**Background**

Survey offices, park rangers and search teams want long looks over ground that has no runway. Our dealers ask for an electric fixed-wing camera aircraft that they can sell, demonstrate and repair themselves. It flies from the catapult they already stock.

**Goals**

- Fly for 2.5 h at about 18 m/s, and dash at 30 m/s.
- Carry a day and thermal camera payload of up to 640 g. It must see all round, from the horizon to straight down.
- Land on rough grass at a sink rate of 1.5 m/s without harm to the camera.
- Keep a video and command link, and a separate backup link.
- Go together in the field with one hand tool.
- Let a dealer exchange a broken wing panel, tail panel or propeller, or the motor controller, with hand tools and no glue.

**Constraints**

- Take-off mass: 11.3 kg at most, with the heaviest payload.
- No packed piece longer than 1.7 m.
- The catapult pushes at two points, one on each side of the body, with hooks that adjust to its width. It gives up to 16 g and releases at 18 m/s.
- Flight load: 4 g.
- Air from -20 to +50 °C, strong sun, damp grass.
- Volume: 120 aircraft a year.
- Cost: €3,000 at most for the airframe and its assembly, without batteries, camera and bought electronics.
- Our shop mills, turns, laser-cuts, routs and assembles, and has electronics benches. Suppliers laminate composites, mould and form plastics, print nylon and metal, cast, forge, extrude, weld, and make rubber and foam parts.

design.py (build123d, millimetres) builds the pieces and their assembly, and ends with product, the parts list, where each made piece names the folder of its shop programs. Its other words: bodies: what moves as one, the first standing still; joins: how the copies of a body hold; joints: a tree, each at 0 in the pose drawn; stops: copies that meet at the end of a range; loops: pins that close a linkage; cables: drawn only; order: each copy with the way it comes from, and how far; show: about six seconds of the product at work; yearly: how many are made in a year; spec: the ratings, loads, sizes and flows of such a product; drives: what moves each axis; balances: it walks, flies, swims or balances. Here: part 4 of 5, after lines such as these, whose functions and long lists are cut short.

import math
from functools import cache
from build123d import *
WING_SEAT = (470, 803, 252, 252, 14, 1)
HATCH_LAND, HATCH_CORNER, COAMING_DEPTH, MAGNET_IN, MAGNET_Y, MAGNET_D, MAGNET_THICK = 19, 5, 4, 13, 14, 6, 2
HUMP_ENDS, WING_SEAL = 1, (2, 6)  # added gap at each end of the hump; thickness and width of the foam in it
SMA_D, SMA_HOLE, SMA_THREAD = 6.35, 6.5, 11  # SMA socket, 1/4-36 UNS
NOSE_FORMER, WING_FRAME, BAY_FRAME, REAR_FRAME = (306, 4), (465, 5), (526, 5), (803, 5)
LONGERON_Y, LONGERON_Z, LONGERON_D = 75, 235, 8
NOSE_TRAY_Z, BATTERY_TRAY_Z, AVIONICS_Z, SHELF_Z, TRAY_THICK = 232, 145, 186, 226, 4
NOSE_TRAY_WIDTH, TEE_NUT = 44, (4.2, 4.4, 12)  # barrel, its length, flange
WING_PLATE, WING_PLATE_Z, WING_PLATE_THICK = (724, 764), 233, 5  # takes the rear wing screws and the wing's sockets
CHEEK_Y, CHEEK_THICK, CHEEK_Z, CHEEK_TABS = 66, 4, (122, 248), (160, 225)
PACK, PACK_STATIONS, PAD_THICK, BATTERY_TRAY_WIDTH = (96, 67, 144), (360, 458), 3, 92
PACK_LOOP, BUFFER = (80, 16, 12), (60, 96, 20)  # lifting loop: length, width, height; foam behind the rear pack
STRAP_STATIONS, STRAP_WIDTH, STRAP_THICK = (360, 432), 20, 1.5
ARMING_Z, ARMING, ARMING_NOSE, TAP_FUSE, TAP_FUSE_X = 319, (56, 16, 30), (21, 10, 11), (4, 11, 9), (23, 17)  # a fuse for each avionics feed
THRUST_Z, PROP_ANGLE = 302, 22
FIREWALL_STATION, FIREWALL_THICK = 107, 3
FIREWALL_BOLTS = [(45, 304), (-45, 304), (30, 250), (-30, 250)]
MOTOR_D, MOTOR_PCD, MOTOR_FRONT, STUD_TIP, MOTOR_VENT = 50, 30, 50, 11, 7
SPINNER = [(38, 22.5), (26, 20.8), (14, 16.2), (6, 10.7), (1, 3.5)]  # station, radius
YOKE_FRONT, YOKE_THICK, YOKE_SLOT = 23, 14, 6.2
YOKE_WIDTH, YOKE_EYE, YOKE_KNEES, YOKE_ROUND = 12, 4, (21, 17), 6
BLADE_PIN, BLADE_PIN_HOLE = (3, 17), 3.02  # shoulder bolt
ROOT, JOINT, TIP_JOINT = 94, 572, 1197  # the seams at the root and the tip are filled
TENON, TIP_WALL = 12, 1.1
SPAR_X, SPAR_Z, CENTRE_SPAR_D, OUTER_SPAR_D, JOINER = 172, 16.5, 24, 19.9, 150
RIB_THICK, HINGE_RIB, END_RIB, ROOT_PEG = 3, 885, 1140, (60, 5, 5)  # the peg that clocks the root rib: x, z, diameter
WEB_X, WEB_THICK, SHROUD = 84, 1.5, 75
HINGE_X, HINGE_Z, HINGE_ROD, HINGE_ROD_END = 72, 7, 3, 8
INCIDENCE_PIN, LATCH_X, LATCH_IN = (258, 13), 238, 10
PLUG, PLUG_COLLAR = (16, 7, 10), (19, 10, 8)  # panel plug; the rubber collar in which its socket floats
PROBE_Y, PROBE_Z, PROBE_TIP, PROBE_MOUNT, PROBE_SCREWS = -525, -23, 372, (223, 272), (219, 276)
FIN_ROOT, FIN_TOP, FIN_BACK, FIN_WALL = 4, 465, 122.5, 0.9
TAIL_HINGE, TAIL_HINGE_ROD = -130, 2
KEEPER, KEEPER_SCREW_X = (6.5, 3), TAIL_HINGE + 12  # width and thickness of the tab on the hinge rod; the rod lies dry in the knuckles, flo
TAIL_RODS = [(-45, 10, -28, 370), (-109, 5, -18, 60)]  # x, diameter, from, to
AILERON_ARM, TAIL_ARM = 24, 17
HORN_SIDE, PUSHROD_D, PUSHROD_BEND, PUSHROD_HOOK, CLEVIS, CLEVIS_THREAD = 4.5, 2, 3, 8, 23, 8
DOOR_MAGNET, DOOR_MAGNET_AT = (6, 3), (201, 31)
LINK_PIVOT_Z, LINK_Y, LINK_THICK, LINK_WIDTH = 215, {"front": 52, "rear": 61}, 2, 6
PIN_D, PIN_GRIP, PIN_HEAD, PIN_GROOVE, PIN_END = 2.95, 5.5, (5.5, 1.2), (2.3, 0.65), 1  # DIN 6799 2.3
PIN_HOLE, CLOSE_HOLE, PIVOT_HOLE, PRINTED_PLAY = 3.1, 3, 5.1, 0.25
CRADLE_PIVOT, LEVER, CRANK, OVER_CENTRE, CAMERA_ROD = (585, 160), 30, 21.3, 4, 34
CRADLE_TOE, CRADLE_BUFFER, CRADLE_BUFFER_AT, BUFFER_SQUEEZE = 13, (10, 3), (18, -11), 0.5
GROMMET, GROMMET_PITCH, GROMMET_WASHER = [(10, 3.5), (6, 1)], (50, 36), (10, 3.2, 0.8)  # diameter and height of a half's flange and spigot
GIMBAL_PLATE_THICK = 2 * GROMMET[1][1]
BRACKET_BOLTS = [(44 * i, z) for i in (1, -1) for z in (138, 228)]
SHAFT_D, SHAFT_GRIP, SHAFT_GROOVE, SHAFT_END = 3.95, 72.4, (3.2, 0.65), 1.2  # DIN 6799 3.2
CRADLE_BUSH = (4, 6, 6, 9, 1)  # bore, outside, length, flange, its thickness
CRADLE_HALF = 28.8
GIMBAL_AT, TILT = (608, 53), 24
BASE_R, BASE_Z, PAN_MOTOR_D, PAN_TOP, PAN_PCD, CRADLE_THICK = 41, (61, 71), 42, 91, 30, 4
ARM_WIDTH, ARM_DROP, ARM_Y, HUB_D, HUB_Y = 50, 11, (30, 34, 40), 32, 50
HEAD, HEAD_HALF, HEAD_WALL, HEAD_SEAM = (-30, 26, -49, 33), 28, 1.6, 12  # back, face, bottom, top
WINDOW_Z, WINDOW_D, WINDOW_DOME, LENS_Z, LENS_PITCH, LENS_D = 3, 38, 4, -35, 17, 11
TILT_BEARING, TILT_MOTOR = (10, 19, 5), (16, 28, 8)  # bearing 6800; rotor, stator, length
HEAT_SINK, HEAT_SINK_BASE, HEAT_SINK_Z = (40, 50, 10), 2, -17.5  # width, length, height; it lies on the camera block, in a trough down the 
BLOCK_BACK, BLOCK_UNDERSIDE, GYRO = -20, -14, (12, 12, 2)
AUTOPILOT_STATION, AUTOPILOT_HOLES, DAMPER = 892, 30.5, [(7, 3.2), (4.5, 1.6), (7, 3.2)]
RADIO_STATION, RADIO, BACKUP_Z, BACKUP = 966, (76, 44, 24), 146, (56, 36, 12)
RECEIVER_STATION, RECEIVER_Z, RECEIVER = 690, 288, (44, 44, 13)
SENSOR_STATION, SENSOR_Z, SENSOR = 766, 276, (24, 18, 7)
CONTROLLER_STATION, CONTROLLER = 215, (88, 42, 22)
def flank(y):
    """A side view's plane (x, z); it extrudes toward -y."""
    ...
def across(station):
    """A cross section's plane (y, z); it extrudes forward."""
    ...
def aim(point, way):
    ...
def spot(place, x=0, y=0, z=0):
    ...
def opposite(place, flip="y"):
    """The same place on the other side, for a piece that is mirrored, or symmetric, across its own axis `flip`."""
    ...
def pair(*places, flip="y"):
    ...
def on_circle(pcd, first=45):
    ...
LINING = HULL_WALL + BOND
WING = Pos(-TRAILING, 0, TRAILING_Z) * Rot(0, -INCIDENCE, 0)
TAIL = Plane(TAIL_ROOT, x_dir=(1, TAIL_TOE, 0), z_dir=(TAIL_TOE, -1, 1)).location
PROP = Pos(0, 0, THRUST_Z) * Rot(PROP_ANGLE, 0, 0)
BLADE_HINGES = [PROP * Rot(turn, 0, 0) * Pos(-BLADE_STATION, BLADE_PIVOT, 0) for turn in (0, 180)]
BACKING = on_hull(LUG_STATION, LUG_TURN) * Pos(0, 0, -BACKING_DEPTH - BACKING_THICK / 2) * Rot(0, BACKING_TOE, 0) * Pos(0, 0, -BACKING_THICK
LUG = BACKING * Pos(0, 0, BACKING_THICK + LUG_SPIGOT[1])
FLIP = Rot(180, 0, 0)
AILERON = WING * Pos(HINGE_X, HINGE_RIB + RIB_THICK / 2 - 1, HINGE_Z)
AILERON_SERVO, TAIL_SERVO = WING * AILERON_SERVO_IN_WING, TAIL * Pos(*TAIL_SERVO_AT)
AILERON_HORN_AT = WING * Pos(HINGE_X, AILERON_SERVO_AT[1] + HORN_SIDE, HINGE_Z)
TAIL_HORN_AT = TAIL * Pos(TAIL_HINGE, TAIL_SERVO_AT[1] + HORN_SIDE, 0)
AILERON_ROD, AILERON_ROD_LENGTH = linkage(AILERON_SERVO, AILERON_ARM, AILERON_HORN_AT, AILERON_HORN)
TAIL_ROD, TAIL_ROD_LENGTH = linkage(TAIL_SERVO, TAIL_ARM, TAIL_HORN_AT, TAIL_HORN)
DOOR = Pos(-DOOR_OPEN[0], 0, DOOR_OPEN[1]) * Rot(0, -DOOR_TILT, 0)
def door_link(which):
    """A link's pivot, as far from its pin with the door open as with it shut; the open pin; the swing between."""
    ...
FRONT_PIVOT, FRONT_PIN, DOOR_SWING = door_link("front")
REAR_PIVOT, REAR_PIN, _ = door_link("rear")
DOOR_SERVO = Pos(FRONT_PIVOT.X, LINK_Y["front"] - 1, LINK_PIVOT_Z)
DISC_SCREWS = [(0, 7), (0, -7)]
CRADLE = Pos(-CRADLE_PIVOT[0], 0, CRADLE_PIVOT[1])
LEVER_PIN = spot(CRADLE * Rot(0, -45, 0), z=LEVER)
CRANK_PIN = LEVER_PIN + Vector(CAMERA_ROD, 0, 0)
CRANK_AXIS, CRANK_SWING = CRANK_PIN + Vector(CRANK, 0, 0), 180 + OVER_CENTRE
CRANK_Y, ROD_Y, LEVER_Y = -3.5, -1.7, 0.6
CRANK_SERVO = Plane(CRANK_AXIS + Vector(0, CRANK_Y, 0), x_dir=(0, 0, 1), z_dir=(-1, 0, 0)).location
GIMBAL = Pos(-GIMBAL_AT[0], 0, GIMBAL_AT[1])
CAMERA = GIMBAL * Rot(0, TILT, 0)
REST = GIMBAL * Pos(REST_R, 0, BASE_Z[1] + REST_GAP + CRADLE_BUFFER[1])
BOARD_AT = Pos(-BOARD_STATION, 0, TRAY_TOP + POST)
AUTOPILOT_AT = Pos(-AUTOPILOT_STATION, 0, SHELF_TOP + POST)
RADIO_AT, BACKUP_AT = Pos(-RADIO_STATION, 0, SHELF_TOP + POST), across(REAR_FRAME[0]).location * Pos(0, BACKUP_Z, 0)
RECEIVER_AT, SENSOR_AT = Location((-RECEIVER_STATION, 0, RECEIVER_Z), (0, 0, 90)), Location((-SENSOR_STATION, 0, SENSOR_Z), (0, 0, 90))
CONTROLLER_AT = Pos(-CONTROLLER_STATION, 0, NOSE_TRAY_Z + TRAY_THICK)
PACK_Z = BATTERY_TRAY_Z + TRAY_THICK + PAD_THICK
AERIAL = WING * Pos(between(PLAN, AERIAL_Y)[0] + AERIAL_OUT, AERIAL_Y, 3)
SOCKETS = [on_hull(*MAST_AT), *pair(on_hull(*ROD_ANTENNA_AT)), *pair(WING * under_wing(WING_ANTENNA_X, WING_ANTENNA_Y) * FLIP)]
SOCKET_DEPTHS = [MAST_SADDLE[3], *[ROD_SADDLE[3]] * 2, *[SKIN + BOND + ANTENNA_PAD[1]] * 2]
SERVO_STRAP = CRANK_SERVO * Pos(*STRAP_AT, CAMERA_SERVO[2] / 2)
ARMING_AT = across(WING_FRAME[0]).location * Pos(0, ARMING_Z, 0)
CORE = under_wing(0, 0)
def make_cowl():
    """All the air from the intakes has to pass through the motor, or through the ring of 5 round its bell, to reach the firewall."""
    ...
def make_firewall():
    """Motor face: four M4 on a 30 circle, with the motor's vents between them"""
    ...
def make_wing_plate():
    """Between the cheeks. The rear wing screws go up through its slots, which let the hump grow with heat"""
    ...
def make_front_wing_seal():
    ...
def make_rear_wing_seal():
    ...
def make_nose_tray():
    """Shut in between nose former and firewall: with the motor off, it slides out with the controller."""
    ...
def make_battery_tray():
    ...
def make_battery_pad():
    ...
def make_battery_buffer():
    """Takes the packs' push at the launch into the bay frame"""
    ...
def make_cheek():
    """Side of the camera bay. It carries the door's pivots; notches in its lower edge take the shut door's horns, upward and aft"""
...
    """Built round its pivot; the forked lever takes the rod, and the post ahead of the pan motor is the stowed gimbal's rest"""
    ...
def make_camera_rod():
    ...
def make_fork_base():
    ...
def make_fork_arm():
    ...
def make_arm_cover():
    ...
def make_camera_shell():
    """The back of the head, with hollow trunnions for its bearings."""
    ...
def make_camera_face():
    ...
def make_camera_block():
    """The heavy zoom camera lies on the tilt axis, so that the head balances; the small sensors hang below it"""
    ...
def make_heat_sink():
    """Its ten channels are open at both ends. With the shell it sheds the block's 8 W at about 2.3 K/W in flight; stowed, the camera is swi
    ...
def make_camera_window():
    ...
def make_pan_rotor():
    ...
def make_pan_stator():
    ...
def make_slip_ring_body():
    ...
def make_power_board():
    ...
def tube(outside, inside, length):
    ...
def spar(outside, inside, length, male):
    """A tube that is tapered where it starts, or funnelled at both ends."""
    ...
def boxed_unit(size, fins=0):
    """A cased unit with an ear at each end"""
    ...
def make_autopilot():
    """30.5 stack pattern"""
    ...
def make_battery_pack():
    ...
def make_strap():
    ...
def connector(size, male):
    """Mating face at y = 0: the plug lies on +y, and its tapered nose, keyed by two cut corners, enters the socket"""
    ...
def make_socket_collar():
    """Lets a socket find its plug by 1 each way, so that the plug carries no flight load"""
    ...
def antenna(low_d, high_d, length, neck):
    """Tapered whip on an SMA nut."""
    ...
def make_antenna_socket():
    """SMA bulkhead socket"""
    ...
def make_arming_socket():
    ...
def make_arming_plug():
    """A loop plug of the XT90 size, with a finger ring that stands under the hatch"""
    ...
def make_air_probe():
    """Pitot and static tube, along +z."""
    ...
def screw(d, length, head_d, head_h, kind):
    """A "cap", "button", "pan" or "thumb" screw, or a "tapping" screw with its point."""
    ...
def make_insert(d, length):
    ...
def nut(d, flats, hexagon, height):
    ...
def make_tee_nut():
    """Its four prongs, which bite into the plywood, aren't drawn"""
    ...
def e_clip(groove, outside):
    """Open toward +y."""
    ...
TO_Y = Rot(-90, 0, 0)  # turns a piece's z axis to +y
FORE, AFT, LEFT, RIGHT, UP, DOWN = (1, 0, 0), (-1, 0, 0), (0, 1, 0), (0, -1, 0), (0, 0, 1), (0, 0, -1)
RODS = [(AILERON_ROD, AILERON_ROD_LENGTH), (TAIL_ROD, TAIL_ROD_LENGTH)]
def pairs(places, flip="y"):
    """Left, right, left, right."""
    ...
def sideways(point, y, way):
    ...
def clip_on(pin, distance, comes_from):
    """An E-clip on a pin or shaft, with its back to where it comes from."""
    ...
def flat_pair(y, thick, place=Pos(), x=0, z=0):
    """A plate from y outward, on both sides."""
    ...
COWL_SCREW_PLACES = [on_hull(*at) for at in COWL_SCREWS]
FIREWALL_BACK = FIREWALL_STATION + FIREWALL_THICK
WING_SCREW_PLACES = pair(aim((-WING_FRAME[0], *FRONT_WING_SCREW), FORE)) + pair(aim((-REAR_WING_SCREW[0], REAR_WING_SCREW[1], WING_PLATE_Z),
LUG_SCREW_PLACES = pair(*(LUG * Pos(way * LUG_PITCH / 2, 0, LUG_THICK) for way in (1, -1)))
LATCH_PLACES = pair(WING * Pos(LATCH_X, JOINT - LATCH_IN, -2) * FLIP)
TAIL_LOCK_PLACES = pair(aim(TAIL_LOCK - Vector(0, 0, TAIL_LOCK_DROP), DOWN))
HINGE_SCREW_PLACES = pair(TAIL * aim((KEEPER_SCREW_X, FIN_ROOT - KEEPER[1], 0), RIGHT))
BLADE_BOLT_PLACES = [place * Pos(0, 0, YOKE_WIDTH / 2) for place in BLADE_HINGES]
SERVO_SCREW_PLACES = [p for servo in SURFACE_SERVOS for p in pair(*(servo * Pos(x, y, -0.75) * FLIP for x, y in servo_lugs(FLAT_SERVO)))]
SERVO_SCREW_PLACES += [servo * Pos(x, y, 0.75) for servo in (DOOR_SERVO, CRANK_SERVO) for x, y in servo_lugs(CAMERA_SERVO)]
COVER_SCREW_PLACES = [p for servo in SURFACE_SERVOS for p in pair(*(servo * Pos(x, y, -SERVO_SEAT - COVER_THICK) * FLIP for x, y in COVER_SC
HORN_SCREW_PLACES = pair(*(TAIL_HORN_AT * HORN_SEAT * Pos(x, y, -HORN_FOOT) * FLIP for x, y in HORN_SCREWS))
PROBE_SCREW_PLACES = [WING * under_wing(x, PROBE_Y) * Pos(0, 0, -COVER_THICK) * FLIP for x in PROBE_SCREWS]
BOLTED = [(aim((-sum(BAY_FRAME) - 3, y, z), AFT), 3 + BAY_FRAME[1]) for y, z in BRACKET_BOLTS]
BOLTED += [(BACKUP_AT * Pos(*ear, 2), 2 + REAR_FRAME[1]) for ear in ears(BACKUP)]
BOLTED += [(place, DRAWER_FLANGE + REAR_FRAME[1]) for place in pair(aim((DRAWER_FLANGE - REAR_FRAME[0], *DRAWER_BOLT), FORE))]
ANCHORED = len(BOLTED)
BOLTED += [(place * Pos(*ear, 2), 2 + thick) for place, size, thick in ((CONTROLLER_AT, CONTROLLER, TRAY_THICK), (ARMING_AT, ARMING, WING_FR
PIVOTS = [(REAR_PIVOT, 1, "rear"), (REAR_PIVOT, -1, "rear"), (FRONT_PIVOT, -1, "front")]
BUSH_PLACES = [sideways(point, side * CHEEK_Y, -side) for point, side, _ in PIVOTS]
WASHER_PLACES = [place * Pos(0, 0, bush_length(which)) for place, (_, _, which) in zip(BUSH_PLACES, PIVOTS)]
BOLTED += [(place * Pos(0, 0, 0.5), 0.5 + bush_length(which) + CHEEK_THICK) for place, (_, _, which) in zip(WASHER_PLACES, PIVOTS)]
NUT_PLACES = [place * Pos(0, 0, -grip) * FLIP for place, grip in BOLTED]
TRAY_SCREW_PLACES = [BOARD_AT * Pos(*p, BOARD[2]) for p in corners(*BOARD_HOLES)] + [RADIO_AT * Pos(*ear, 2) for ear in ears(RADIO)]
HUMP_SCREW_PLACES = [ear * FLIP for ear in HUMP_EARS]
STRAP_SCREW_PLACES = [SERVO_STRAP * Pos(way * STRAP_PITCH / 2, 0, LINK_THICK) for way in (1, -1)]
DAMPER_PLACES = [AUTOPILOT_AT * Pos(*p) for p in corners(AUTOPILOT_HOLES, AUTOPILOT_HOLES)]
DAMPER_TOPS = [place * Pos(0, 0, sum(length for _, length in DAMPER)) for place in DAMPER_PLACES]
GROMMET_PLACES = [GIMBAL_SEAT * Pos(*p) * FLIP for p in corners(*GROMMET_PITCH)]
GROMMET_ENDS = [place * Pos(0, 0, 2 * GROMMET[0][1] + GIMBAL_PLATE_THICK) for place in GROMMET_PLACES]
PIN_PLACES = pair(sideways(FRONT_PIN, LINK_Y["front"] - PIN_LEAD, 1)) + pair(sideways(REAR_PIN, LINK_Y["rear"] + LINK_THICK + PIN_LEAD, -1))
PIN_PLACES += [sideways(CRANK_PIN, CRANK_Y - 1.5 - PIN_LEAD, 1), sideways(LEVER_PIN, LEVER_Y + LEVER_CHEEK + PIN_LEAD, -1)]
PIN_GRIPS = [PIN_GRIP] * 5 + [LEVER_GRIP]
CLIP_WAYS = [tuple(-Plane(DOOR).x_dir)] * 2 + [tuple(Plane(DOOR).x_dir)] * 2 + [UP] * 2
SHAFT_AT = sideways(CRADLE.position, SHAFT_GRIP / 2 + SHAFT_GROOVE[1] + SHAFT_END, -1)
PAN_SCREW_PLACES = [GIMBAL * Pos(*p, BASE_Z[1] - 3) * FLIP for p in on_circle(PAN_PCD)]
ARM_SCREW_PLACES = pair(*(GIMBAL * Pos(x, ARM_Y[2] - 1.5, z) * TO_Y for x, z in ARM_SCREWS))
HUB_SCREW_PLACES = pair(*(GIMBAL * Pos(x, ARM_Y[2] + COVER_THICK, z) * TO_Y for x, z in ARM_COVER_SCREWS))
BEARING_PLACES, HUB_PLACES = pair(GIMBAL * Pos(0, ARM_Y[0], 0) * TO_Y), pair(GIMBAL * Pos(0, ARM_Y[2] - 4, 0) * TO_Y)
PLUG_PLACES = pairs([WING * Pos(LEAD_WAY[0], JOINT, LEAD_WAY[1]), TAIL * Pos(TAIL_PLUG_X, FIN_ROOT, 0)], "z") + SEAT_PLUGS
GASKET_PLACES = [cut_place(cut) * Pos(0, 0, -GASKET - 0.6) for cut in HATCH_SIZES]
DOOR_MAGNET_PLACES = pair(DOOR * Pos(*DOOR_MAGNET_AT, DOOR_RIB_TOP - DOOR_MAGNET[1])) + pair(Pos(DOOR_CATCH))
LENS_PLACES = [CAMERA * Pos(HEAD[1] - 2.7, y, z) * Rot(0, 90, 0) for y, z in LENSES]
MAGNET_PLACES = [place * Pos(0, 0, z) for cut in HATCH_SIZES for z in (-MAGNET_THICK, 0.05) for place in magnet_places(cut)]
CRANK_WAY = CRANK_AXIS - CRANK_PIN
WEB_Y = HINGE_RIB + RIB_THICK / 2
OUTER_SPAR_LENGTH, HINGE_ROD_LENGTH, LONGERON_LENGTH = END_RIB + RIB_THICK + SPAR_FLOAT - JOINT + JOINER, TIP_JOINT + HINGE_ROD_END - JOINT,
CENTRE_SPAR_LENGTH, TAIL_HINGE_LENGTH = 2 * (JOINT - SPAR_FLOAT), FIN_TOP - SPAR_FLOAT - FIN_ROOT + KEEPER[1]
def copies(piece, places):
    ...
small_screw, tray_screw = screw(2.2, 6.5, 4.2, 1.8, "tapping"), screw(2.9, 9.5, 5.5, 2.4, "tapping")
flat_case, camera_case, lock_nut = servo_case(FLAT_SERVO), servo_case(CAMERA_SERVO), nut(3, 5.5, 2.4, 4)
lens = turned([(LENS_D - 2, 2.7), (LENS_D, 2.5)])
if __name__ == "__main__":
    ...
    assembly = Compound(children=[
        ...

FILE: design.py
        *copies(make_cheek(), flat_pair(CHEEK_Y, CHEEK_THICK)),  # Cheek
        Pos(0, 0, WING_PLATE_Z) * make_wing_plate(),  # Wing plate-1
        across(WING_SEAT[0] + WING_SEAL[0]).location * make_front_wing_seal(),  # Front wing seal-1
        across(WING_SEAT[1]).location * make_rear_wing_seal(),  # Rear wing seal-1
        Pos(0, 0, NOSE_TRAY_Z) * make_nose_tray(),  # Nose tray-1
        Pos(0, 0, BATTERY_TRAY_Z) * make_battery_tray(),  # Battery tray-1
        make_avionics_tray(),  # Avionics tray-1
        make_avionics_shelf(),  # Avionics shelf-1
        make_front_coaming(),  # Front coaming-1
        make_rear_coaming(),  # Rear coaming-1
        make_front_hatch(),  # Front hatch-1
        make_rear_hatch(),  # Rear hatch-1
        GASKET_PLACES[0] * make_front_gasket(),  # Front gasket-1
        GASKET_PLACES[1] * make_rear_gasket(),  # Rear gasket-1
        *copies(tube(MAGNET_D, 0, MAGNET_THICK), MAGNET_PLACES),  # Magnet
        *copies(make_launch_lug(), pair(LUG)),  # Launch lug
        *copies(make_backing_plate(), pair(BACKING)),  # Backing plate
        *copies(screw(4, 12, 7.6, 2.2, "button"), LUG_SCREW_PLACES),  # Lug screw
        make_cowl(),  # Cowl-1
        *copies(screw(3, 6, 5.7, 1.65, "button"), COWL_SCREW_PLACES),  # Cowl screw
        *copies(make_insert(3, 4), [p * Pos(0, 0, -LINING - 0.3) for p in COWL_SCREW_PLACES]),  # Cowl insert
        across(FIREWALL_BACK).location * make_firewall(),  # Firewall-1
        *copies(screw(4, 8, 7, 4, "cap"), [aim((-FIREWALL_STATION, y, z), FORE) for y, z in FIREWALL_BOLTS]),  # Firewall screw
        *copies(make_insert(4, 6), [aim((-FIREWALL_BACK, y, z), FORE) for y, z in FIREWALL_BOLTS]),  # Firewall insert
        Pos(0, 0, THRUST_Z) * make_motor_stator(),  # Motor stator-1
        PROP * make_motor_rotor(),  # Motor rotor-1
        *copies(screw(4, 8, 7, 4, "cap"), [aim((-FIREWALL_BACK, y, THRUST_Z + z), AFT) for y, z in on_circle(MOTOR_PCD)]),  # Motor screw
        PROP * make_yoke(),  # Yoke-1
        *copies(make_propeller_blade(), BLADE_HINGES),  # Propeller blade
        *copies(screw(*BLADE_PIN, 5.5, 3, "cap"), BLADE_BOLT_PLACES),  # Blade pin
        *copies(lock_nut, [p * Pos(0, 0, -YOKE_WIDTH) * FLIP for p in BLADE_BOLT_PLACES]),  # Blade nut
        PROP * Pos(-YOKE_FRONT, 0, 0) * Rot(0, 90, 0) * nut(8, 13, 6.8, 9.2),  # Propeller nut-1
        PROP * make_spinner(),  # Spinner-1
        aim((-SPINNER[-1][0], 0, THRUST_Z), FORE) * screw(3, 16, 5.7, 1.65, "button"),  # Spinner screw-1
        CONTROLLER_AT * boxed_unit(CONTROLLER, 7),  # Motor controller-1
        Pos(-sum(PACK_STATIONS) / 2, 0, PACK_Z - PAD_THICK) * make_battery_pad(),  # Battery pad-1
        across(BAY_FRAME[0]).location * Pos(0, PACK_Z - PAD_THICK + BUFFER[1] / 2) * make_battery_buffer(),  # Battery buffer-1
        *copies(make_battery_pack(), [Pos(-s, 0, PACK_Z) for s in PACK_STATIONS]),  # Battery pack
        *copies(make_strap(), [Pos(-s, 0, BATTERY_TRAY_Z) for s in STRAP_STATIONS]),  # Battery strap
        ARMING_AT * make_arming_socket(),  # Arming socket-1
        ARMING_AT * Pos(0, 0, ARMING[2]) * make_arming_plug(),  # Arming plug-1
        *copies(Box(*TAP_FUSE), [ARMING_AT * Pos(x, 0, ARMING[2] + 4 - TAP_FUSE[2] / 2) for x in TAP_FUSE_X]),  # Tap fuse
        BOARD_AT * make_power_board(),  # Power board-1
        AUTOPILOT_AT * make_autopilot(),  # Autopilot-1
        *copies(turned(DAMPER, 3), DAMPER_PLACES),  # Damper
        *copies(screw(2.9, 16, 5.5, 2.4, "tapping"), DAMPER_TOPS),  # Damper screw
        RADIO_AT * boxed_unit(RADIO, 8),  # Main radio-1
        BACKUP_AT * boxed_unit(BACKUP),  # Backup radio-1
        RECEIVER_AT * boxed_unit(RECEIVER),  # Satellite receiver-1
        SENSOR_AT * boxed_unit(SENSOR),  # Air-speed sensor-1
        *copies(tray_screw, TRAY_SCREW_PLACES),  # Tray screw
        *copies(tray_screw, HUMP_SCREW_PLACES),  # Sensor screw
        *copies(screw(3, 14, 5.5, 3, "cap"), [p for p, _ in BOLTED[:-1]]),  # Screw
        BOLTED[-1][0] * screw(3, 25, 5.5, 3, "cap"),  # Long screw-1
        *copies(make_tee_nut(), NUT_PLACES[:ANCHORED]),  # Tee nut
        *copies(lock_nut, NUT_PLACES[ANCHORED:]),  # Lock nut
        *copies(make_antenna_socket(), [p * Pos(0, 0, -depth) for p, depth in zip(SOCKETS, SOCKET_DEPTHS)]),  # Antenna socket
        make_mast_saddle(),  # Mast saddle-1
        make_rod_saddle_left(),  # Rod saddle left-1
        make_rod_saddle_right(),  # Rod saddle right-1
        *copies(make_antenna_pad(), [p * Pos(0, 0, -SOCKET_DEPTHS[-1]) for p in SOCKETS[3:]]),  # Antenna pad
        SOCKETS[0] * antenna(28, 21, 103, 6),  # Mast antenna-1
        *copies(antenna(15, 10, 107, 4), SOCKETS[1:3]),  # Rod antenna
        *copies(antenna(14, 8, 91, 2), SOCKETS[3:]),  # Wing antenna

        make_hump(),  # Hump-1
        *copies(make_insert(6, 10), [p * Pos(0, 0, -WING_PLATE_THICK) for p in WING_SCREW_PLACES]),  # Wing insert
        *copies(screw(6, 14, 15, 9, "thumb"), WING_SCREW_PLACES),  # Wing thumb screw
        WING * Pos(SPAR_X, -CENTRE_SPAR_LENGTH / 2, SPAR_Z) * TO_Y * spar(CENTRE_SPAR_D, 20, CENTRE_SPAR_LENGTH, False),  # Centre spar-1
        WING * make_centre_upper_skin_left(),  # Centre upper skin left-1
        WING * make_centre_upper_skin_right(),  # Centre upper skin right-1
        WING * make_centre_lower_skin_left(),  # Centre lower skin left-1
        WING * make_centre_lower_skin_right(),  # Centre lower skin right-1
        *copies(make_centre_rib_root(), flat_pair(ROOT, RIB_THICK, WING)),  # Centre rib root
        WING * CORE * make_centre_core_left(),  # Centre core left-1
        WING * CORE * make_centre_core_right(),  # Centre core right-1
        WING * make_joint_rib_left(),  # Joint rib left-1
        WING * make_joint_rib_right(),  # Joint rib right-1
        *copies(make_socket_collar(), PLUG_PLACES),  # Socket collar
        *copies(connector(PLUG, False), PLUG_PLACES[:-1]),  # Panel socket
        *copies(connector(PLUG, True), PLUG_PLACES[:-1]),  # Panel plug
        PLUG_PLACES[-1] * connector(PLUG, False),  # Coax socket-1
        PLUG_PLACES[-1] * connector(PLUG, True),  # Coax plug-1
        WING * make_probe_pad(),  # Probe pad-1
        WING * make_probe_mount(),  # Probe mount-1
        WING * Pos(PROBE_MOUNT[1] - 22, PROBE_Y, PROBE_Z) * Rot(0, 90, 0) * make_air_probe(),  # Air probe-1
        *copies(small_screw, PROBE_SCREW_PLACES),  # Probe screw
        AERIAL * make_aerial_base(),  # Aerial base-1
        AERIAL * Pos(0, 0, 1) * make_upper_aerial(),  # Upper aerial-1
        AERIAL * Plane((0, 0, -1), x_dir=DOWN, z_dir=LEFT).location * make_lower_aerial(),  # Lower aerial-1
        *copies(spar(OUTER_SPAR_D, 17.5, OUTER_SPAR_LENGTH, True), pair(WING * Pos(SPAR_X, JOINT - JOINER, SPAR_Z) * TO_Y)),  # Outer spar
        WING * make_root_rib_left(),  # Root rib left-1
        WING * make_root_rib_right(),  # Root rib right-1
        *copies(tube(6, 0, 2 * TENON), pair(WING * Pos(INCIDENCE_PIN[0], JOINT - TENON, INCIDENCE_PIN[1]) * TO_Y)),  # Incidence pin
        *copies(make_insert(4, 6), [p * Pos(0, 0, -4.05) for p in LATCH_PLACES]),  # Latch insert
        *copies(screw(4, 12, 7.6, 2.2, "button"), LATCH_PLACES),  # Latch screw
        *copies(make_hinge_rib(), flat_pair(HINGE_RIB, RIB_THICK, WING)),  # Hinge rib
        *copies(make_panel_rib_outer(), flat_pair(END_RIB, RIB_THICK, WING)),  # Panel rib outer
        WING * CORE * make_inner_core_left(),  # Inner core left-1
        WING * CORE * make_inner_core_right(),  # Inner core right-1
        WING * CORE * make_outer_core_left(),  # Outer core left-1
        WING * CORE * make_outer_core_right(),  # Outer core right-1
        *copies(make_rear_web(), [WING * Plane((WEB_X + WEB_THICK * (side < 0), side * WEB_Y, 0), x_dir=(0, side, 0), z_dir=(side, 0, 0)).location for side in (1, -1)]),  # Rear web
        WING * make_outer_upper_skin_left(),  # Outer upper skin left-1
        WING * make_outer_upper_skin_right(),  # Outer upper skin right-1
        WING * make_outer_lower_skin_left(),  # Outer lower skin left-1
        WING * make_outer_lower_skin_right(),  # Outer lower skin right-1
        WING * make_wing_tip_left(),  # Wing tip left-1
        WING * make_wing_tip_right(),  # Wing tip right-1
        *copies(make_aileron(), pair(AILERON)),  # Aileron
        *copies(tube(HINGE_ROD, 0, HINGE_ROD_LENGTH), pair(WING * Pos(HINGE_X, JOINT, HINGE_Z) * TO_Y)),  # Aileron hinge rod
        *copies(make_aileron_horn(), pair(AILERON_HORN_AT)),  # Aileron horn
        AILERON_SERVO * make_servo_frame_left(),  # Servo frame left-1
        opposite(AILERON_SERVO) * make_servo_frame_right(),  # Servo frame right-1
        *copies(flat_case, pair(AILERON_SERVO, flip="z")),  # Aileron servo
        *copies(servo_output(AILERON_ARM), pair(AILERON_SERVO, flip="x")),  # Aileron servo arm
        AILERON_SERVO * make_wing_servo_cover_left(),  # Wing servo cover left-1
        opposite(AILERON_SERVO) * make_wing_servo_cover_right(),  # Wing servo cover right-1
        *copies(make_aileron_pushrod(), pair(AILERON_ROD * Pos(CLEVIS_THREAD - CLEVIS, 0, 0) * Rot(0, 180, 0), flip="z")),  # Aileron pushrod
        TAIL * make_fin_left(),  # Fin left-1
        opposite(TAIL) * make_fin_right(),  # Fin right-1
        *copies(make_fin_top(), pair(TAIL, flip="z")),  # Fin top
        *copies(make_fin_cap(), pair(TAIL, flip="z")),  # Fin cap
        *copies(make_ruddervator(), pair(TAIL, flip="z")),  # Ruddervator
        *copies(make_ruddervator_root(), pair(TAIL, flip="z")),  # Ruddervator root
        *copies(spar(TAIL_RODS[0][1], 8, TAIL_RODS[0][3] - TAIL_RODS[0][2], True), pair(TAIL * Pos(TAIL_RODS[0][0], TAIL_RODS[0][2], 0) * TO_Y)),  # Tail spar
        *copies(tube(TAIL_RODS[1][1], 0, TAIL_RODS[1][3] - TAIL_RODS[1][2]), pair(TAIL * Pos(TAIL_RODS[1][0], TAIL_RODS[1][2], 0) * TO_Y)),  # Tail dowel
        *copies(tube(TAIL_HINGE_ROD, 0, TAIL_HINGE_LENGTH), pair(TAIL * Pos(TAIL_HINGE, FIN_ROOT - KEEPER[1], 0) * TO_Y)),  # Tail hinge rod
        *copies(make_hinge_keeper(), pair(TAIL * Pos(TAIL_HINGE, FIN_ROOT - KEEPER[1], 0) * TO_Y)),  # Hinge keeper
        *copies(tray_screw, HINGE_SCREW_PLACES),  # Hinge screw
        *copies(make_insert(3, 4), TAIL_LOCK_PLACES),  # Tail insert
        *copies(screw(3, 16, 5.5, 3, "cap"), TAIL_LOCK_PLACES),  # Tail lock screw
        *copies(make_tail_horn(), pair(TAIL_HORN_AT)),  # Tail horn
        *copies(small_screw, HORN_SCREW_PLACES),  # Horn screw
        *copies(flat_case, pair(TAIL_SERVO, flip="z")),  # Tail servo
        *copies(servo_output(TAIL_ARM), pair(TAIL_SERVO, flip="x")),  # Tail servo arm
        TAIL_SERVO * make_tail_servo_cover_left(),  # Tail servo cover left-1
        opposite(TAIL_SERVO) * make_tail_servo_cover_right(),  # Tail servo cover right-1
        *copies(make_tail_pushrod(), pair(TAIL_ROD * Pos(CLEVIS_THREAD - CLEVIS, 0, 0) * Rot(0, 180, 0), flip="z")),  # Tail pushrod
        *copies(make_clevis(), pairs([place for place, _ in RODS])),  # Clevis
        *copies(nut(2, 4, 1.6, 1.6), pairs([place * Pos(-CLEVIS, 0, 0) * Rot(0, -90, 0) for place, _ in RODS])),  # Clevis nut
        *copies(tube(2, 0, 5), pairs([place * Pos(0, -2.5, 0) * TO_Y for place, _ in RODS])),  # Clevis pin
        *copies(tube(6, PUSHROD_D - 0.09, 1), pairs([place * Pos(-length, HORN_SIDE + 1.4, 0) * TO_Y for place, length in RODS])),  # Rod retainer
        *copies(small_screw, SERVO_SCREW_PLACES),  # Servo screw
        *copies(small_screw, COVER_SCREW_PLACES),  # Cover screw
        DOOR * make_door(),  # Door-1
        *copies(tube(DOOR_MAGNET[0], 0, DOOR_MAGNET[1]), DOOR_MAGNET_PLACES),  # Door magnet
        *copies(make_front_link(), flat_pair(LINK_Y["front"], LINK_THICK, x=FRONT_PIVOT.X, z=LINK_PIVOT_Z)),  # Front link
        *copies(make_rear_link(), flat_pair(LINK_Y["rear"], LINK_THICK, x=REAR_PIVOT.X, z=LINK_PIVOT_Z)),  # Rear link
        *copies(make_rear_pivot_bush(), BUSH_PLACES[:2]),  # Rear pivot bush
        BUSH_PLACES[2] * make_front_pivot_bush(),  # Front pivot bush-1
        *copies(tube(7, 3.2, 0.5), WASHER_PLACES),  # Pivot washer
        *copies(make_link_pin(), PIN_PLACES[:5]),  # Link pin
        PIN_PLACES[5] * make_lever_pin(),  # Lever pin-1
        *copies(e_clip(PIN_GROOVE[0], 6), [clip_on(p, PIN_HEAD[1] + grip, way) for p, grip, way in zip(PIN_PLACES, PIN_GRIPS, CLIP_WAYS)]),  # Pin clip
        DOOR_SERVO * camera_case,  # Door servo-1
        DOOR_SERVO * servo_output(0),  # Door servo disc-1
        *copies(screw(2, 4, 4, 1.6, "pan"), [DOOR_SERVO * Pos(x, 1 + LINK_THICK, z) * TO_Y for x, z in DISC_SCREWS]),  # Disc screw
        make_camera_bracket(),  # Camera bracket-1
        *copies(tube(CRADLE_BUFFER[0], 0, CRADLE_BUFFER[1]), [*pair(CRADLE * aim((BUFFER_SEAT, *CRADLE_BUFFER_AT), AFT)), REST * FLIP]),  # Cradle buffer
        CRANK_SERVO * camera_case,  # Cradle servo-1
        SERVO_STRAP * make_servo_strap(),  # Servo strap-1
        *copies(tray_screw, STRAP_SCREW_PLACES),  # Strap screw
        Plane(CRANK_SERVO.position, x_dir=Vector(LEFT).cross(CRANK_WAY), z_dir=CRANK_WAY).location * servo_output(CRANK, 3, CLOSE_HOLE),  # Cradle servo crank-1
        flank(ROD_Y + LINK_THICK).location * Pos(LEVER_PIN.X + CAMERA_ROD / 2, LEVER_PIN.Z) * make_camera_rod(),  # Camera rod-1
        CRADLE * make_cradle(),  # Cradle-1
        *copies(make_cradle_bush(), pair(sideways(CRADLE.position, CRADLE_HALF + CRADLE_BUSH[4], -1))),  # Cradle bush
        SHAFT_AT * make_cradle_shaft(),  # Cradle shaft-1
        *copies(e_clip(SHAFT_GROOVE[0], 7), [clip_on(SHAFT_AT, SHAFT_END + along, AFT) for along in (0, SHAFT_GROOVE[1] + SHAFT_GRIP)]),  # Shaft clip
        GIMBAL * make_pan_stator(),  # Pan stator-1
        GIMBAL * make_pan_rotor(),  # Pan rotor-1
        *copies(screw(3, 8, 5.5, 3, "cap"), PAN_SCREW_PLACES),  # Pan screw
        GIMBAL * Pos(0, 0, PAN_TOP) * make_gimbal_plate(),  # Gimbal plate-1
        *copies(screw(3, 6, 5.5, 3, "cap"), [GIMBAL * Pos(*p, PAN_TOP + GIMBAL_PLATE_THICK) for p in on_circle(PAN_PCD)]),  # Gimbal screw
        *copies(make_insert(3, 4), GROMMET_PLACES),  # Cradle insert
        *copies(turned(GROMMET, 3), GROMMET_PLACES + [place * FLIP for place in GROMMET_ENDS]),  # Gimbal grommet
        *copies(tube(*GROMMET_WASHER), GROMMET_ENDS),  # Grommet washer
        *copies(screw(3, 14, 5.5, 3, "cap"), [place * Pos(0, 0, GROMMET_WASHER[2]) for place in GROMMET_ENDS]),  # Grommet screw
        GIMBAL * Pos(0, 0, PAN_TOP - 14) * make_slip_ring_body(),  # Slip ring body-1
        GIMBAL * Pos(0, 0, BASE_Z[1] - 3) * tube(6, 0, PAN_TOP - BASE_Z[1] - 1.1),  # Slip ring rotor-1
        GIMBAL * make_fork_base(),  # Fork base-1
        *copies(make_fork_arm(), pair(GIMBAL, flip="x")),  # Fork arm
        *copies(make_arm_cover(), pair(GIMBAL, flip="x")),  # Arm cover
        *copies(screw(2.2, 9.5, 4.2, 1.8, "tapping"), ARM_SCREW_PLACES),  # Arm screw
        *copies(small_screw, HUB_SCREW_PLACES),  # Hub screw
        *copies(tube(TILT_BEARING[1], 13.3, TILT_BEARING[2]), BEARING_PLACES),  # Tilt bearing outer ring
        *copies(tube(12.9, TILT_BEARING[0], TILT_BEARING[2]), BEARING_PLACES),  # Tilt bearing inner ring
        HUB_PLACES[0] * tube(TILT_MOTOR[1], TILT_MOTOR[0] + 0.6, TILT_MOTOR[2]),  # Tilt stator-1
        HUB_PLACES[0] * tube(TILT_MOTOR[0], TILT_BEARING[0], TILT_MOTOR[2]),  # Tilt rotor-1
        GIMBAL * Pos(0, ARM_Y[0] + 3.5, 28.5) * Box(20, 3, 18),  # Tilt driver-1
        HUB_PLACES[1] * tube(14, TILT_BEARING[0], 2),  # Tilt encoder magnet-1
        GIMBAL * Pos(0, 3 - ARM_Y[2], -10.5) * Box(10, 2, 5),  # Tilt encoder-1
        CAMERA * make_camera_shell(),  # Camera shell-1
        CAMERA * make_camera_face(),  # Camera face-1
        CAMERA * make_camera_block(),  # Camera block-1
        CAMERA * Pos(BLOCK_BACK + 7, 0, BLOCK_UNDERSIDE - GYRO[2] / 2) * Box(*GYRO),  # Camera gyro-1
        CAMERA * Plane((BLOCK_BACK, 0, HEAT_SINK_Z), x_dir=UP, z_dir=AFT).location * make_heat_sink(),  # Heat sink-1
        CAMERA * Pos(HEAD[1] + 0.5, 0, WINDOW_Z) * Rot(0, 90, 0) * make_camera_window(),  # Camera window-1
        *copies(lens, LENS_PLACES[::2]),  # Small lens
        LENS_PLACES[1] * lens,  # Thermal lens-1
    ])


# ======== The product

GREY, PALE, DARK, NYLON = "#7b7f8a paint", "#dedede paint", "#3b3b3c paint", "#303032 plastic"
SIDES = ((1, "left", 1), (2, "right", -1))


def made(material, finish, *names):
    return {name: {"folder": name.lower().replace(" ", "_"), "material": material, "finish": finish} for name in names}


def handed(*names):
    return [f"{name} {side}" for name in names for side in ("left", "right")]


def unit(name, grams, finish="black plastic", material="ABS", **more):
    return {"bought": name, "grams": grams, "finish": finish, "material": material, **more}


def carbon(outside, inside, length, ends=""):
    kind = f"tube {outside} x {inside}" if inside else f"rod {outside}"
    return unit(f"carbon fibre {kind} x {length}{ends}", round(math.pi / 4 * (outside ** 2 - inside ** 2) * length * 0.00155), material="carbon fibre")


def thread(d, pitch, start, end, male=False):
    return {"male": male, "d": d, "pitch": pitch, "from": list(start), "to": list(end)}


def c(name, *numbers):
    return [f"{name}-{n}" for n in numbers or (1,)]


def some(name, n, each):
    """The nth set of `each` copies."""
    return c(name, *range((n - 1) * each + 1, n * each + 1))


def xyz(v, side=1):
    return [round(value, 4) for value in (Vector(v).X, Vector(v).Y * side, Vector(v).Z)]


def way_of(place, way, side=1):
    return xyz(spot(place, *way) - place.position, side)


def put(names, way=None, travel=40):
    step = {"put": [names] if isinstance(names, str) else list(names)}
    return step if way is None else {**step, "from": list(way), "travel": travel}


def steered(names, *moves):
    return {**put(names), "path": [list(move) for move in moves]}


def along_axes(name, places, numbers=None, travel=25, sign=1):
    """Screws, pins and the like, each along its own axis."""
    return [put(c(name, n), way_of(places[n - 1], (0, 0, sign)), travel) for n in numbers or range(1, len(places) + 1)]


def group(name, parts, way, travel):
    return [{"group": name, "steps": parts}, put("@" + name, way, travel)]


def screws(*numbers):
    return [put("Long screw-1" if n == len(BOLTED) else f"Screw-{n}", way_of(BOLTED[n - 1][0], UP), 28) for n in numbers]


def nuts(*numbers):
    return [put(f"Tee nut-{n}" if n <= ANCHORED else f"Lock nut-{n - ANCHORED}", way_of(NUT_PLACES[n - 1], UP), 12) for n in numbers]


def bolts(*numbers):
    return screws(*numbers) + nuts(*numbers)


def glue(first, *others):
    return [[first, other, "glue"] for other in others]


def hinge(name, on, at, axis, span=None, **more):
    return {"name": name, "type": "hinge", "on": on, "moves": name, "at": list(at), "axis": list(axis), **({"range": span} if span else {}), **more}


def drive(joint, fixed, moving, rated, peak, speed):
    return {"joint": joint, "by": [fixed, moving], "rated": rated, "peak": peak, "speed": speed, "brake": False}


MOTOR = "brushless outrunner motor 5060, 360 rpm/V, 22 V 1600 W, with its ball bearings and M8 stud"
SERVO = "digital wing servo 30 x 10 x 29, 7.4 V, 1 N m, metal gears, magnetic encoder, three-pin socket"
CRADLE_SERVO = "digital servo 36 x 15 x 34, 7.4 V, 2.5 N m, metal gears, magnetic encoder, three-pin socket"
PAN_MOTOR = "hollow-shaft gimbal motor 4208, 12 V, with two 6803 bearings, encoder and driver"
TORQUE_MOTOR = "frameless torque motor 28 x 8, 12 V"
SLIP_RING = "capsule slip ring 12.5 mm, 12 ways, 2 A"
SMA = thread(SMA_D, 0.706, (0, 0, 0), (0, 0, 8))
pieces = {
    **made("PC-ABS", GREY, *handed("Fuselage", "Centre upper skin", "Centre lower skin", "Outer upper skin", "Outer lower skin")),
    **made("PA12", GREY, "Tail cone", "Front hatch", "Rear hatch", "Hump", "Fin top", "Fin cap", "Ruddervator", "Ruddervator root", "Door", "Aerial base", "Aileron horn", "Tail horn",
           "Front skid", "Rear skid", "Front coaming", "Rear coaming", *handed("Wing tip", "Fin", "Wing servo cover", "Tail servo cover")),
    "Cowl": {**made("PA12", PALE, "Cowl")["Cowl"], "inside": DARK},
    **made("PA12", DARK, "Probe mount", "Fork base", "Fork arm", "Arm cover", "Camera shell", "Camera face"),
    **made("PA12", NYLON, "Nose ring", "Mast saddle", "Avionics tray", "Avionics shelf", "Probe pad", "Hinge keeper", "Camera bracket", "Cradle", "Nose keel", "Rear keel", "Tail keel",
           *handed("Joint rib", "Root rib", "Servo frame", "Rod saddle")),
    **made("plywood", "plywood", "Nose former", "Wing frame", "Bay frame", "Rear frame", "Boom former", "Tail former", "Nose tray", "Battery tray", "Antenna pad",
           "Wing plate", "Centre rib root", "Hinge rib", "Panel rib outer", "Front keelson", "Rear keelson", "Bay sill", "Rack former"),
    **made("PC-ABS", "grey plastic", "Rear web"),
    **made("plywood", DARK, "Cheek"),
    **made("foam", "black foam", "Battery pad", "Battery buffer", "Front gasket", "Rear gasket", "Front wing seal", "Rear wing seal"),
    **made("foam", "white foam", *handed("Centre core", "Inner core", "Outer core")),  # rigid PVC foam
    **made("ABS", GREY, "Aileron"),
    **made("aluminium 6061-T6", "aluminium", "Firewall", "Camera rod", "Servo strap", "Gimbal plate"),
    **made("aluminium 6061-T6", DARK, "Front link", "Rear link"),
    **made("aluminium 6061-T6", PALE, "Spinner"),
    **made("aluminium 7075-T6", "aluminium", "Backing plate", "Launch lug"),
    **made("aluminium 7075-T6", "black aluminium", "Yoke"),
    **made("stainless steel 304", "stainless steel", "Aileron pushrod", "Tail pushrod", "Upper aerial", "Lower aerial"),  # the wires are hard-drawn
    **made("stainless steel 303", "stainless steel", "Link pin", "Lever pin", "Cradle shaft"),
    **made("phosphor bronze", "bronze", "Front pivot bush", "Rear pivot bush", "Cradle bush"),
    **made("FR4", "green", "Power board"),
    # Machine screws without a lock nut carry a nylon locking patch
    **{name: {"bought": size, "finish": "stainless steel"} for size, names in {
        "ISO7380 M4x12": ["Lug screw", "Latch screw"], "ISO7380 M3x6": ["Cowl screw"], "ISO7380 M3x16": ["Spinner screw"],
        "ISO4762 M4x8": ["Firewall screw", "Motor screw"], "ISO4762 M3x8": ["Pan screw"], "ISO4762 M3x6": ["Gimbal screw"], "ISO4762 M3x14": ["Screw", "Grommet screw"],
        "ISO4762 M3x16": ["Tail lock screw"], "ISO4762 M3x25": ["Long screw"],
        "ISO7045 M2x4": ["Disc screw"], "TAPPING 2.2x6.5": ["Servo screw", "Cover screw", "Horn screw", "Probe screw", "Hub screw"], "TAPPING 2.2x9.5": ["Arm screw"],
        "TAPPING 2.9x9.5": ["Tray screw", "Sensor screw", "Strap screw", "Hinge screw"], "TAPPING 2.9x16": ["Damper screw"], "ISO10511 M3": ["Lock nut", "Blade nut"], "ISO7040 M8": ["Propeller nut"], "ISO4032 M2": ["Clevis nut"], "ISO7089 M3": ["Pivot washer"],
        "ISO2338 2x5": ["Clevis pin"], "ISO2338 6x24": ["Incidence pin"], "DIN6799 2.3": ["Pin clip"], "DIN6799 3.2": ["Shaft clip"],
        "BEARING 6800": ["Tilt bearing outer ring", "Tilt bearing inner ring"], "MAGNET 6x2": ["Magnet"], "MAGNET 6x3": ["Door magnet"]}.items() for name in names},
    "Cowl insert": {"bought": "INSERT M3x4"}, "Tail insert": {"bought": "INSERT M3x4"}, "Cradle insert": {"bought": "INSERT M3x4"},
    "Firewall insert": {"bought": "INSERT M4x6"}, "Latch insert": {"bought": "INSERT M4x6"}, "Wing insert": {"bought": "INSERT M6x10"},
    "Blade pin": unit("close-fit bolt M3 x 17, plain for 11, class 12.9", 1.4, "blackened steel", "alloy steel 42CrMo4", threads=[thread(3, 0.5, (0, 0, 1 - YOKE_WIDTH), (0, 0, -BLADE_PIN[1]), True)]),
    "Tee nut": unit("pronged tee nut M3", 1, "zinc steel", "steel DC01", threads=[thread(3, 0.5, (0, 0, 1), (0, 0, -TEE_NUT[1]))]),
    "Cradle buffer": unit("self-adhesive rubber buffer 10 x 3", 0.3, "black rubber", "rubber"),
    "Wing thumb screw": unit("knurled thumb screw M6 x 14, with hexagon socket and locking patch", 6, "aluminium", "aluminium 7075-T6", threads=[thread(6, 1, (0, 0, 0), (0, 0, -14), True)]),
    "Longeron": carbon(LONGERON_D, 6, LONGERON_LENGTH), "Centre spar": carbon(CENTRE_SPAR_D, 20, CENTRE_SPAR_LENGTH, ", ends funnelled"),
    "Outer spar": carbon(OUTER_SPAR_D, 17.5, OUTER_SPAR_LENGTH, ", one end tapered"),  # a 20 joiner tube, ground to slide
    "Tail spar": carbon(TAIL_RODS[0][1], 8, TAIL_RODS[0][3] - TAIL_RODS[0][2], ", one end tapered"), "Tail dowel": carbon(TAIL_RODS[1][1], 0, TAIL_RODS[1][3] - TAIL_RODS[1][2]),
    "Aileron hinge rod": carbon(HINGE_ROD, 0, HINGE_ROD_LENGTH), "Tail hinge rod": carbon(TAIL_HINGE_ROD, 0, TAIL_HINGE_LENGTH),
    "Motor stator": unit(MOTOR, 230, "aluminium", "aluminium 6061-T6", threads=[thread(4, 0.7, (-FIREWALL_STATION, y, z), (7 - FIREWALL_STATION, y, z)) for y, z in on_circle(MOTOR_PCD)]),
    "Motor rotor": unit(MOTOR, 160, "blackened steel", "steel C45", threads=[thread(8, 1.25, (-STUD_TIP, 0, 0), (-YOKE_FRONT - 3, 0, 0), True), thread(3, 0.5, (-STUD_TIP, 0, 0), (-STUD_TIP - 10, 0, 0))]),
    "Propeller blade": unit("folding propeller blade 19.5 x 10, carbon, left hand", 20, "#3a3a3a plastic", "carbon fibre"),

    "Motor controller": unit("brushless motor controller 6S 100 A, with brake and current limit", 110, "aluminium", "aluminium 6061-T6"),
    "Battery pack": unit("lithium-ion battery pack 6S4P 21700, 21.6 V 21.2 Ah 458 Wh, with protection board, thermistor and lifting loop", 1850, "#27508f plastic"),  # 24 cells of 70 g
    "Battery strap": unit("hook-and-loop strap 20 x 500", 8, "black fabric", "fabric", flexible=True),
    "Arming socket": unit("arming socket 120 A, with 100 A motor fuse, current sensor and two fused avionics taps", 45, "yellow plastic"),
    "Tap fuse": unit("mini blade fuse 15 A", 1, "blue plastic"),
    "Arming plug": unit("arming loop plug 120 A", 8, "red plastic"),
    "Autopilot": unit("autopilot 5 V 2 W, with inertial sensors and barometer", 25),
    "Damper": unit("vibration grommet M3 x 8, with sleeve", 0.3, "blue rubber", "silicone"),
    "Gimbal grommet": unit("half of a two-part vibration grommet M3, 10 x 4.5, 40 Shore A, with sleeve", 0.4, "blue rubber", "silicone"),
    "Grommet washer": unit("large washer 3.2 x 10 x 0.8", 0.4, "stainless steel", "stainless steel 304"),
    "Main radio": unit("video and data radio with encoder 12 V 12 W", 120, "aluminium", "aluminium 6061-T6"),
    "Backup radio": unit("telemetry radio 5 V 2 W, three antenna ports", 30), "Satellite receiver": unit("satellite receiver with compass 5 V 0.5 W", 30),
    "Air-speed sensor": unit("air-data sensor 5 V, differential and static pressure", 5), "Air probe": unit("pitot-static probe 9 x 122", 16, DARK, "aluminium 6061-T6"),
    "Antenna socket": unit("SMA bulkhead socket", 3, "brass", "brass C360", threads=[thread(SMA_D, SMA["pitch"], (0, 0, 0), (0, 0, SMA_THREAD), True)]),
    **{name: unit(f"whip antenna {length} mm, SMA", grams, "#2e2e2e plastic", threads=[SMA]) for name, length, grams in (("Mast antenna", 103, 32), ("Rod antenna", 107, 14), ("Wing antenna", 91, 11))},
    "Panel plug": unit("six-pin blind-mate plug 16 x 7, 5 A", 2, "green plastic", "PA6"), "Panel socket": unit("six-pin blind-mate socket 16 x 7, 5 A", 2, "green plastic", "PA6"),
    "Coax plug": unit("three-way coaxial blind-mate plug 16 x 7", 3, material="PA6"), "Coax socket": unit("three-way coaxial blind-mate socket 16 x 7", 3, material="PA6"),
    "Socket collar": unit("float mount for a socket 16 x 7", 0.7, "black rubber", "rubber NBR"),
    **{name: unit(f"{SERVO}, {output}", grams, finish, "aluminium 6061-T6") for case, moving, output in (
        ("Aileron servo", "Aileron servo arm", "24 arm"), ("Tail servo", "Tail servo arm", "17 arm"))
       for name, grams, finish in ((case, 24, "black plastic"), (moving, 3, "aluminium"))},
    **{name: unit(f"{CRADLE_SERVO}, {output}", grams, finish, "aluminium 6061-T6") for case, moving, output in (
        ("Cradle servo", "Cradle servo crank", f"{CRANK} arm"), ("Door servo", "Door servo disc", "20 disc"))
       for name, grams, finish in ((case, 42, "black plastic"), (moving, 4, "aluminium"))},
    "Clevis": unit("clevis M2", 2, GREY, "stainless steel 304", threads=[thread(2, 0.4, (-CLEVIS, 0, 0), (CLEVIS_THREAD + 3 - CLEVIS, 0, 0))]),
    "Rod retainer": unit("push-on retainer 2 mm", 0.2, "stainless steel", "stainless spring steel 301"),
    "Pan stator": unit(PAN_MOTOR, 45, material="aluminium 6061-T6", threads=[thread(3, 0.5, (*p, PAN_TOP), (*p, PAN_TOP - 6)) for p in on_circle(PAN_PCD)]),
    "Pan rotor": unit(PAN_MOTOR, 30, material="aluminium 6061-T6", threads=[thread(3, 0.5, (*p, BASE_Z[1]), (*p, BASE_Z[1] + 6)) for p in on_circle(PAN_PCD)]),
    "Slip ring body": unit(SLIP_RING, 5), "Slip ring rotor": unit(SLIP_RING, 2),
    "Tilt stator": unit(TORQUE_MOTOR, 20, "copper", "electrical steel M270-35A"), "Tilt rotor": unit(TORQUE_MOTOR, 7, "steel", "steel C45"),
    "Tilt driver": unit("gimbal controller and motor driver board 20 x 18, 12 V 2 A", 3, "green plastic", "FR4"),
    "Tilt encoder": unit("off-axis magnetic encoder board", 0.5, "green plastic", "FR4"), "Tilt encoder magnet": unit("encoder ring magnet 14 x 10 x 2", 1, "steel", "steel C45"),
    "Camera block": unit("day zoom and thermal camera block 12 V 8 W", 300, material="aluminium 6061-T6"),
    "Camera gyro": unit("gyro and accelerometer board 12 x 12, 3.3 V", 1, "green plastic", "FR4"),
    "Heat sink": unit("finned heat sink 40 x 50 x 10", 23, "black aluminium", "aluminium 6063-T6"),
    "Camera window": unit("coated front lens 38", 10, "#0a0a0c plastic", "glass"), "Small lens": unit("sealed lens cell 11 mm", 1, "#0a0a0c plastic", "glass"),
    "Thermal lens": unit("sealed germanium lens 11 mm, 8 to 14 um", 2, "#0a0a0c plastic", "germanium"),
}
pieces["Door servo disc"]["threads"] = [thread(2, 0.4, (x, 1, z), (x, -1, z)) for x, z in DISC_SCREWS]
for name in ("Aileron pushrod", "Tail pushrod"):
    pieces[name]["threads"] = [thread(2, 0.4, (0, 0, 0), (CLEVIS_THREAD + 4, 0, 0), True)]

LENS_COPIES = ["Camera window-1", *c("Small lens", 1, 2), "Thermal lens-1"]
bodies = {
    "airframe": ["Bay frame-1"],
    "propeller": ["Motor rotor-1", "Yoke-1", "Propeller nut-1", "Spinner-1", "Spinner screw-1", *c("Blade pin", 1, 2), *c("Blade nut", 1, 2)],
    "door link": ["Front link-1", "Door servo disc-1", *c("Disc screw", 1, 2)],
    "door": ["Door-1", *c("Door magnet", 1, 2), *c("Link pin", 1, 2, 3, 4), *c("Pin clip", 1, 2, 3, 4)],
    "right front link": ["Front link-2"], "left rear link": ["Rear link-1"], "right rear link": ["Rear link-2"],
    "camera retraction": ["Cradle-1", *c("Cradle bush", 1, 2), "Cradle buffer-3", "Gimbal plate-1", "Pan stator-1", "Slip ring body-1",
                          *some("Gimbal grommet", 1, 8), *(copy for name in ("Cradle insert", "Grommet washer", "Grommet screw", "Gimbal screw") for copy in some(name, 1, 4))],
    "camera crank": ["Cradle servo crank-1"], "camera rod": ["Camera rod-1", "Link pin-5", "Lever pin-1", *c("Pin clip", 5, 6)],
    "camera pan": ["Fork base-1", "Pan rotor-1", "Slip ring rotor-1", *some("Pan screw", 1, 4), *c("Fork arm", 1, 2), *c("Arm cover", 1, 2), *some("Arm screw", 1, 8),
                   *some("Hub screw", 1, 4), *c("Tilt bearing outer ring", 1, 2), "Tilt stator-1", "Tilt driver-1", "Tilt encoder-1"],
    "camera tilt": ["Camera shell-1", "Camera face-1", "Camera block-1", "Camera gyro-1", "Heat sink-1", *LENS_COPIES, *c("Tilt bearing inner ring", 1, 2), "Tilt rotor-1", "Tilt encoder magnet-1"],
}
joints = [
    hinge("propeller", "airframe", xyz(PROP.position), AFT),
    hinge("camera retraction", "airframe", xyz(CRADLE.position), LEFT),  # the crank rocks it through 90 degrees
    hinge("camera crank", "airframe", xyz(CRANK_AXIS), LEFT, [0, CRANK_SWING]),
    hinge("camera rod", "camera crank", xyz(CRANK_PIN), LEFT),
    hinge("camera pan", "camera retraction", xyz(GIMBAL.position), UP, [-180, 180]),
    hinge("camera tilt", "camera pan", xyz(GIMBAL.position), LEFT, [-25 - TILT, 155 - TILT]),
    hinge("door link", "airframe", xyz(FRONT_PIVOT + Vector(0, LINK_Y["front"], 0)), LEFT, [0, round(DOOR_SWING, 1)], after={"camera crank": CRANK_SWING}),  # the autopilot keeps this order
    hinge("door", "door link", xyz(FRONT_PIN + Vector(0, LINK_Y["front"], 0)), LEFT),
]
loops = [{"between": ["camera rod", "camera retraction"], "at": xyz(LEVER_PIN), "axis": LEFT}]
for name, (pivot, side, which) in zip(("left rear link", "right rear link", "right front link"), PIVOTS):
    out = Vector(0, side * (LINK_Y[which] + 1), 0)
    joints.append(hinge(name, "airframe", xyz(pivot + out), LEFT))
    loops.append({"between": [name, "door"], "at": xyz(door_link(which)[1] + out), "axis": LEFT})
drives = [
    drive("propeller", "Motor stator-1", "Motor rotor-1", 1.3, 2.25, 42000),
    drive("camera crank", "Cradle servo-1", "Cradle servo crank-1", 1.5, 2.5, 90),
    drive("door link", "Door servo-1", "Door servo disc-1", 1.5, 2.5, 40),
    drive("camera pan", "Pan stator-1", "Pan rotor-1", 0.08, 0.15, 120),
    drive("camera tilt", "Tilt stator-1", "Tilt rotor-1", 0.06, 0.12, 120),
]
stops = [{"joint": "camera crank", "at": CRANK_SWING, "between": ["Cradle servo crank-1", "Camera bracket-1"]}]
halves, frames = ["Fuselage left-1", "Fuselage right-1"], [f"{name}-1" for name in ("Nose former", "Wing frame", "Bay frame", "Rear frame", "Boom former", "Tail former")]
laps = [f"{name}-1" for name in ("Nose ring", "Tail cone", "Front coaming", "Rear coaming", "Mast saddle", "Nose keel", "Rear keel", "Tail keel", "Front skid", "Rear skid")]
sockets, plugs = [*some("Panel socket", 1, 6), "Coax socket-1"], [*some("Panel plug", 1, 6), "Coax plug-1"]
joins = [
    *glue(*halves), *(j for half in halves for j in glue(half, *frames, *laps)), *glue("Mast saddle-1", "Antenna socket-1"),
    *glue("Battery tray-1", *frames[:3], "Battery pad-1"), *glue("Bay frame-1", "Battery buffer-1"), *glue("Wing frame-1", "Front wing seal-1"), *glue("Rear frame-1", "Rear wing seal-1"),
    *glue("Avionics shelf-1", "Rack former-1", "Boom former-1"),
    *([f"Tee nut-{n}", "Bay frame-1" if n <= len(BRACKET_BOLTS) else "Rear frame-1", "press"] for n in range(1, ANCHORED + 1)),
    *(j for k, name in enumerate(("Front coaming", "Front hatch", "Rear coaming", "Rear hatch"), 1) for j in glue(name + "-1", *some("Magnet", k, 4))),
    *([f"Magnet-{n}", f"Magnet-{n + 4}", "magnet"] for n in (1, 2, 3, 4, 9, 10, 11, 12)), *glue("Front hatch-1", "Front gasket-1"), *glue("Rear hatch-1", "Rear gasket-1"),
    *([insert, "Nose ring-1", "press"] for insert in some("Cowl insert", 1, 3) + some("Firewall insert", 1, 4)), *([insert, "Hump-1", "press"] for insert in some("Wing insert", 1, 4)),  # knurled inserts, pressed in hot
    ["Arming plug-1", "Arming socket-1", "press"], *([fuse, "Arming socket-1", "press"] for fuse in c("Tap fuse", 1, 2)),  # their sprung contacts hold them
    *(j for k, socket in enumerate(sockets, 1) for j in glue(f"Socket collar-{k}", socket)), *glue("Wing plate-1", *c("Cheek", 1, 2), *c("Socket collar", 5, 6, 7)), *glue("Hump-1", "Centre spar-1", *plugs[4:]),
    *glue("Probe pad-1", "Centre lower skin right-1"), *glue("Probe mount-1", "Air probe-1"), *glue("Aerial base-1", "Centre upper skin left-1", "Upper aerial-1", "Lower aerial-1"),
    *glue("Door-1", *c("Door magnet", 1, 2)), *glue("Camera bracket-1", *c("Door magnet", 3, 4), *c("Cradle buffer", 1, 2)),
    *([insert, "Cradle-1", "press"] for insert in some("Cradle insert", 1, 4)), *glue("Cradle-1", *c("Cradle bush", 1, 2), "Cradle buffer-3"), *glue("Slip ring body-1", "Pan stator-1"), *glue("Slip ring rotor-1", "Fork base-1"),
    *glue("Fork arm-1", "Tilt stator-1", "Tilt driver-1"), *glue("Fork arm-2", "Tilt encoder-1"), *glue("Camera shell-1", "Camera face-1", "Heat sink-1", "Tilt rotor-1", "Tilt encoder magnet-1", *c("Tilt bearing inner ring", 1, 2)),
    *glue("Camera face-1", "Camera block-1", *LENS_COPIES), *glue("Camera block-1", "Heat sink-1", "Camera gyro-1"),
]
half_steps, centre_wing, panels = [], [], []
WING_UP, WING_DOWN, WING_AFT = (way_of(WING, way) for way in (UP, DOWN, AFT))
CORE_UP = way_of(WING * CORE, UP)


def socket_steps(k):
    """The kth socket in its collar."""
    way = way_of(PLUG_PLACES[k - 1], LEFT)
    return group(f"socket {k}", [put(sockets[k - 1]), put(f"Socket collar-{k}", way, 12)], way, 15)
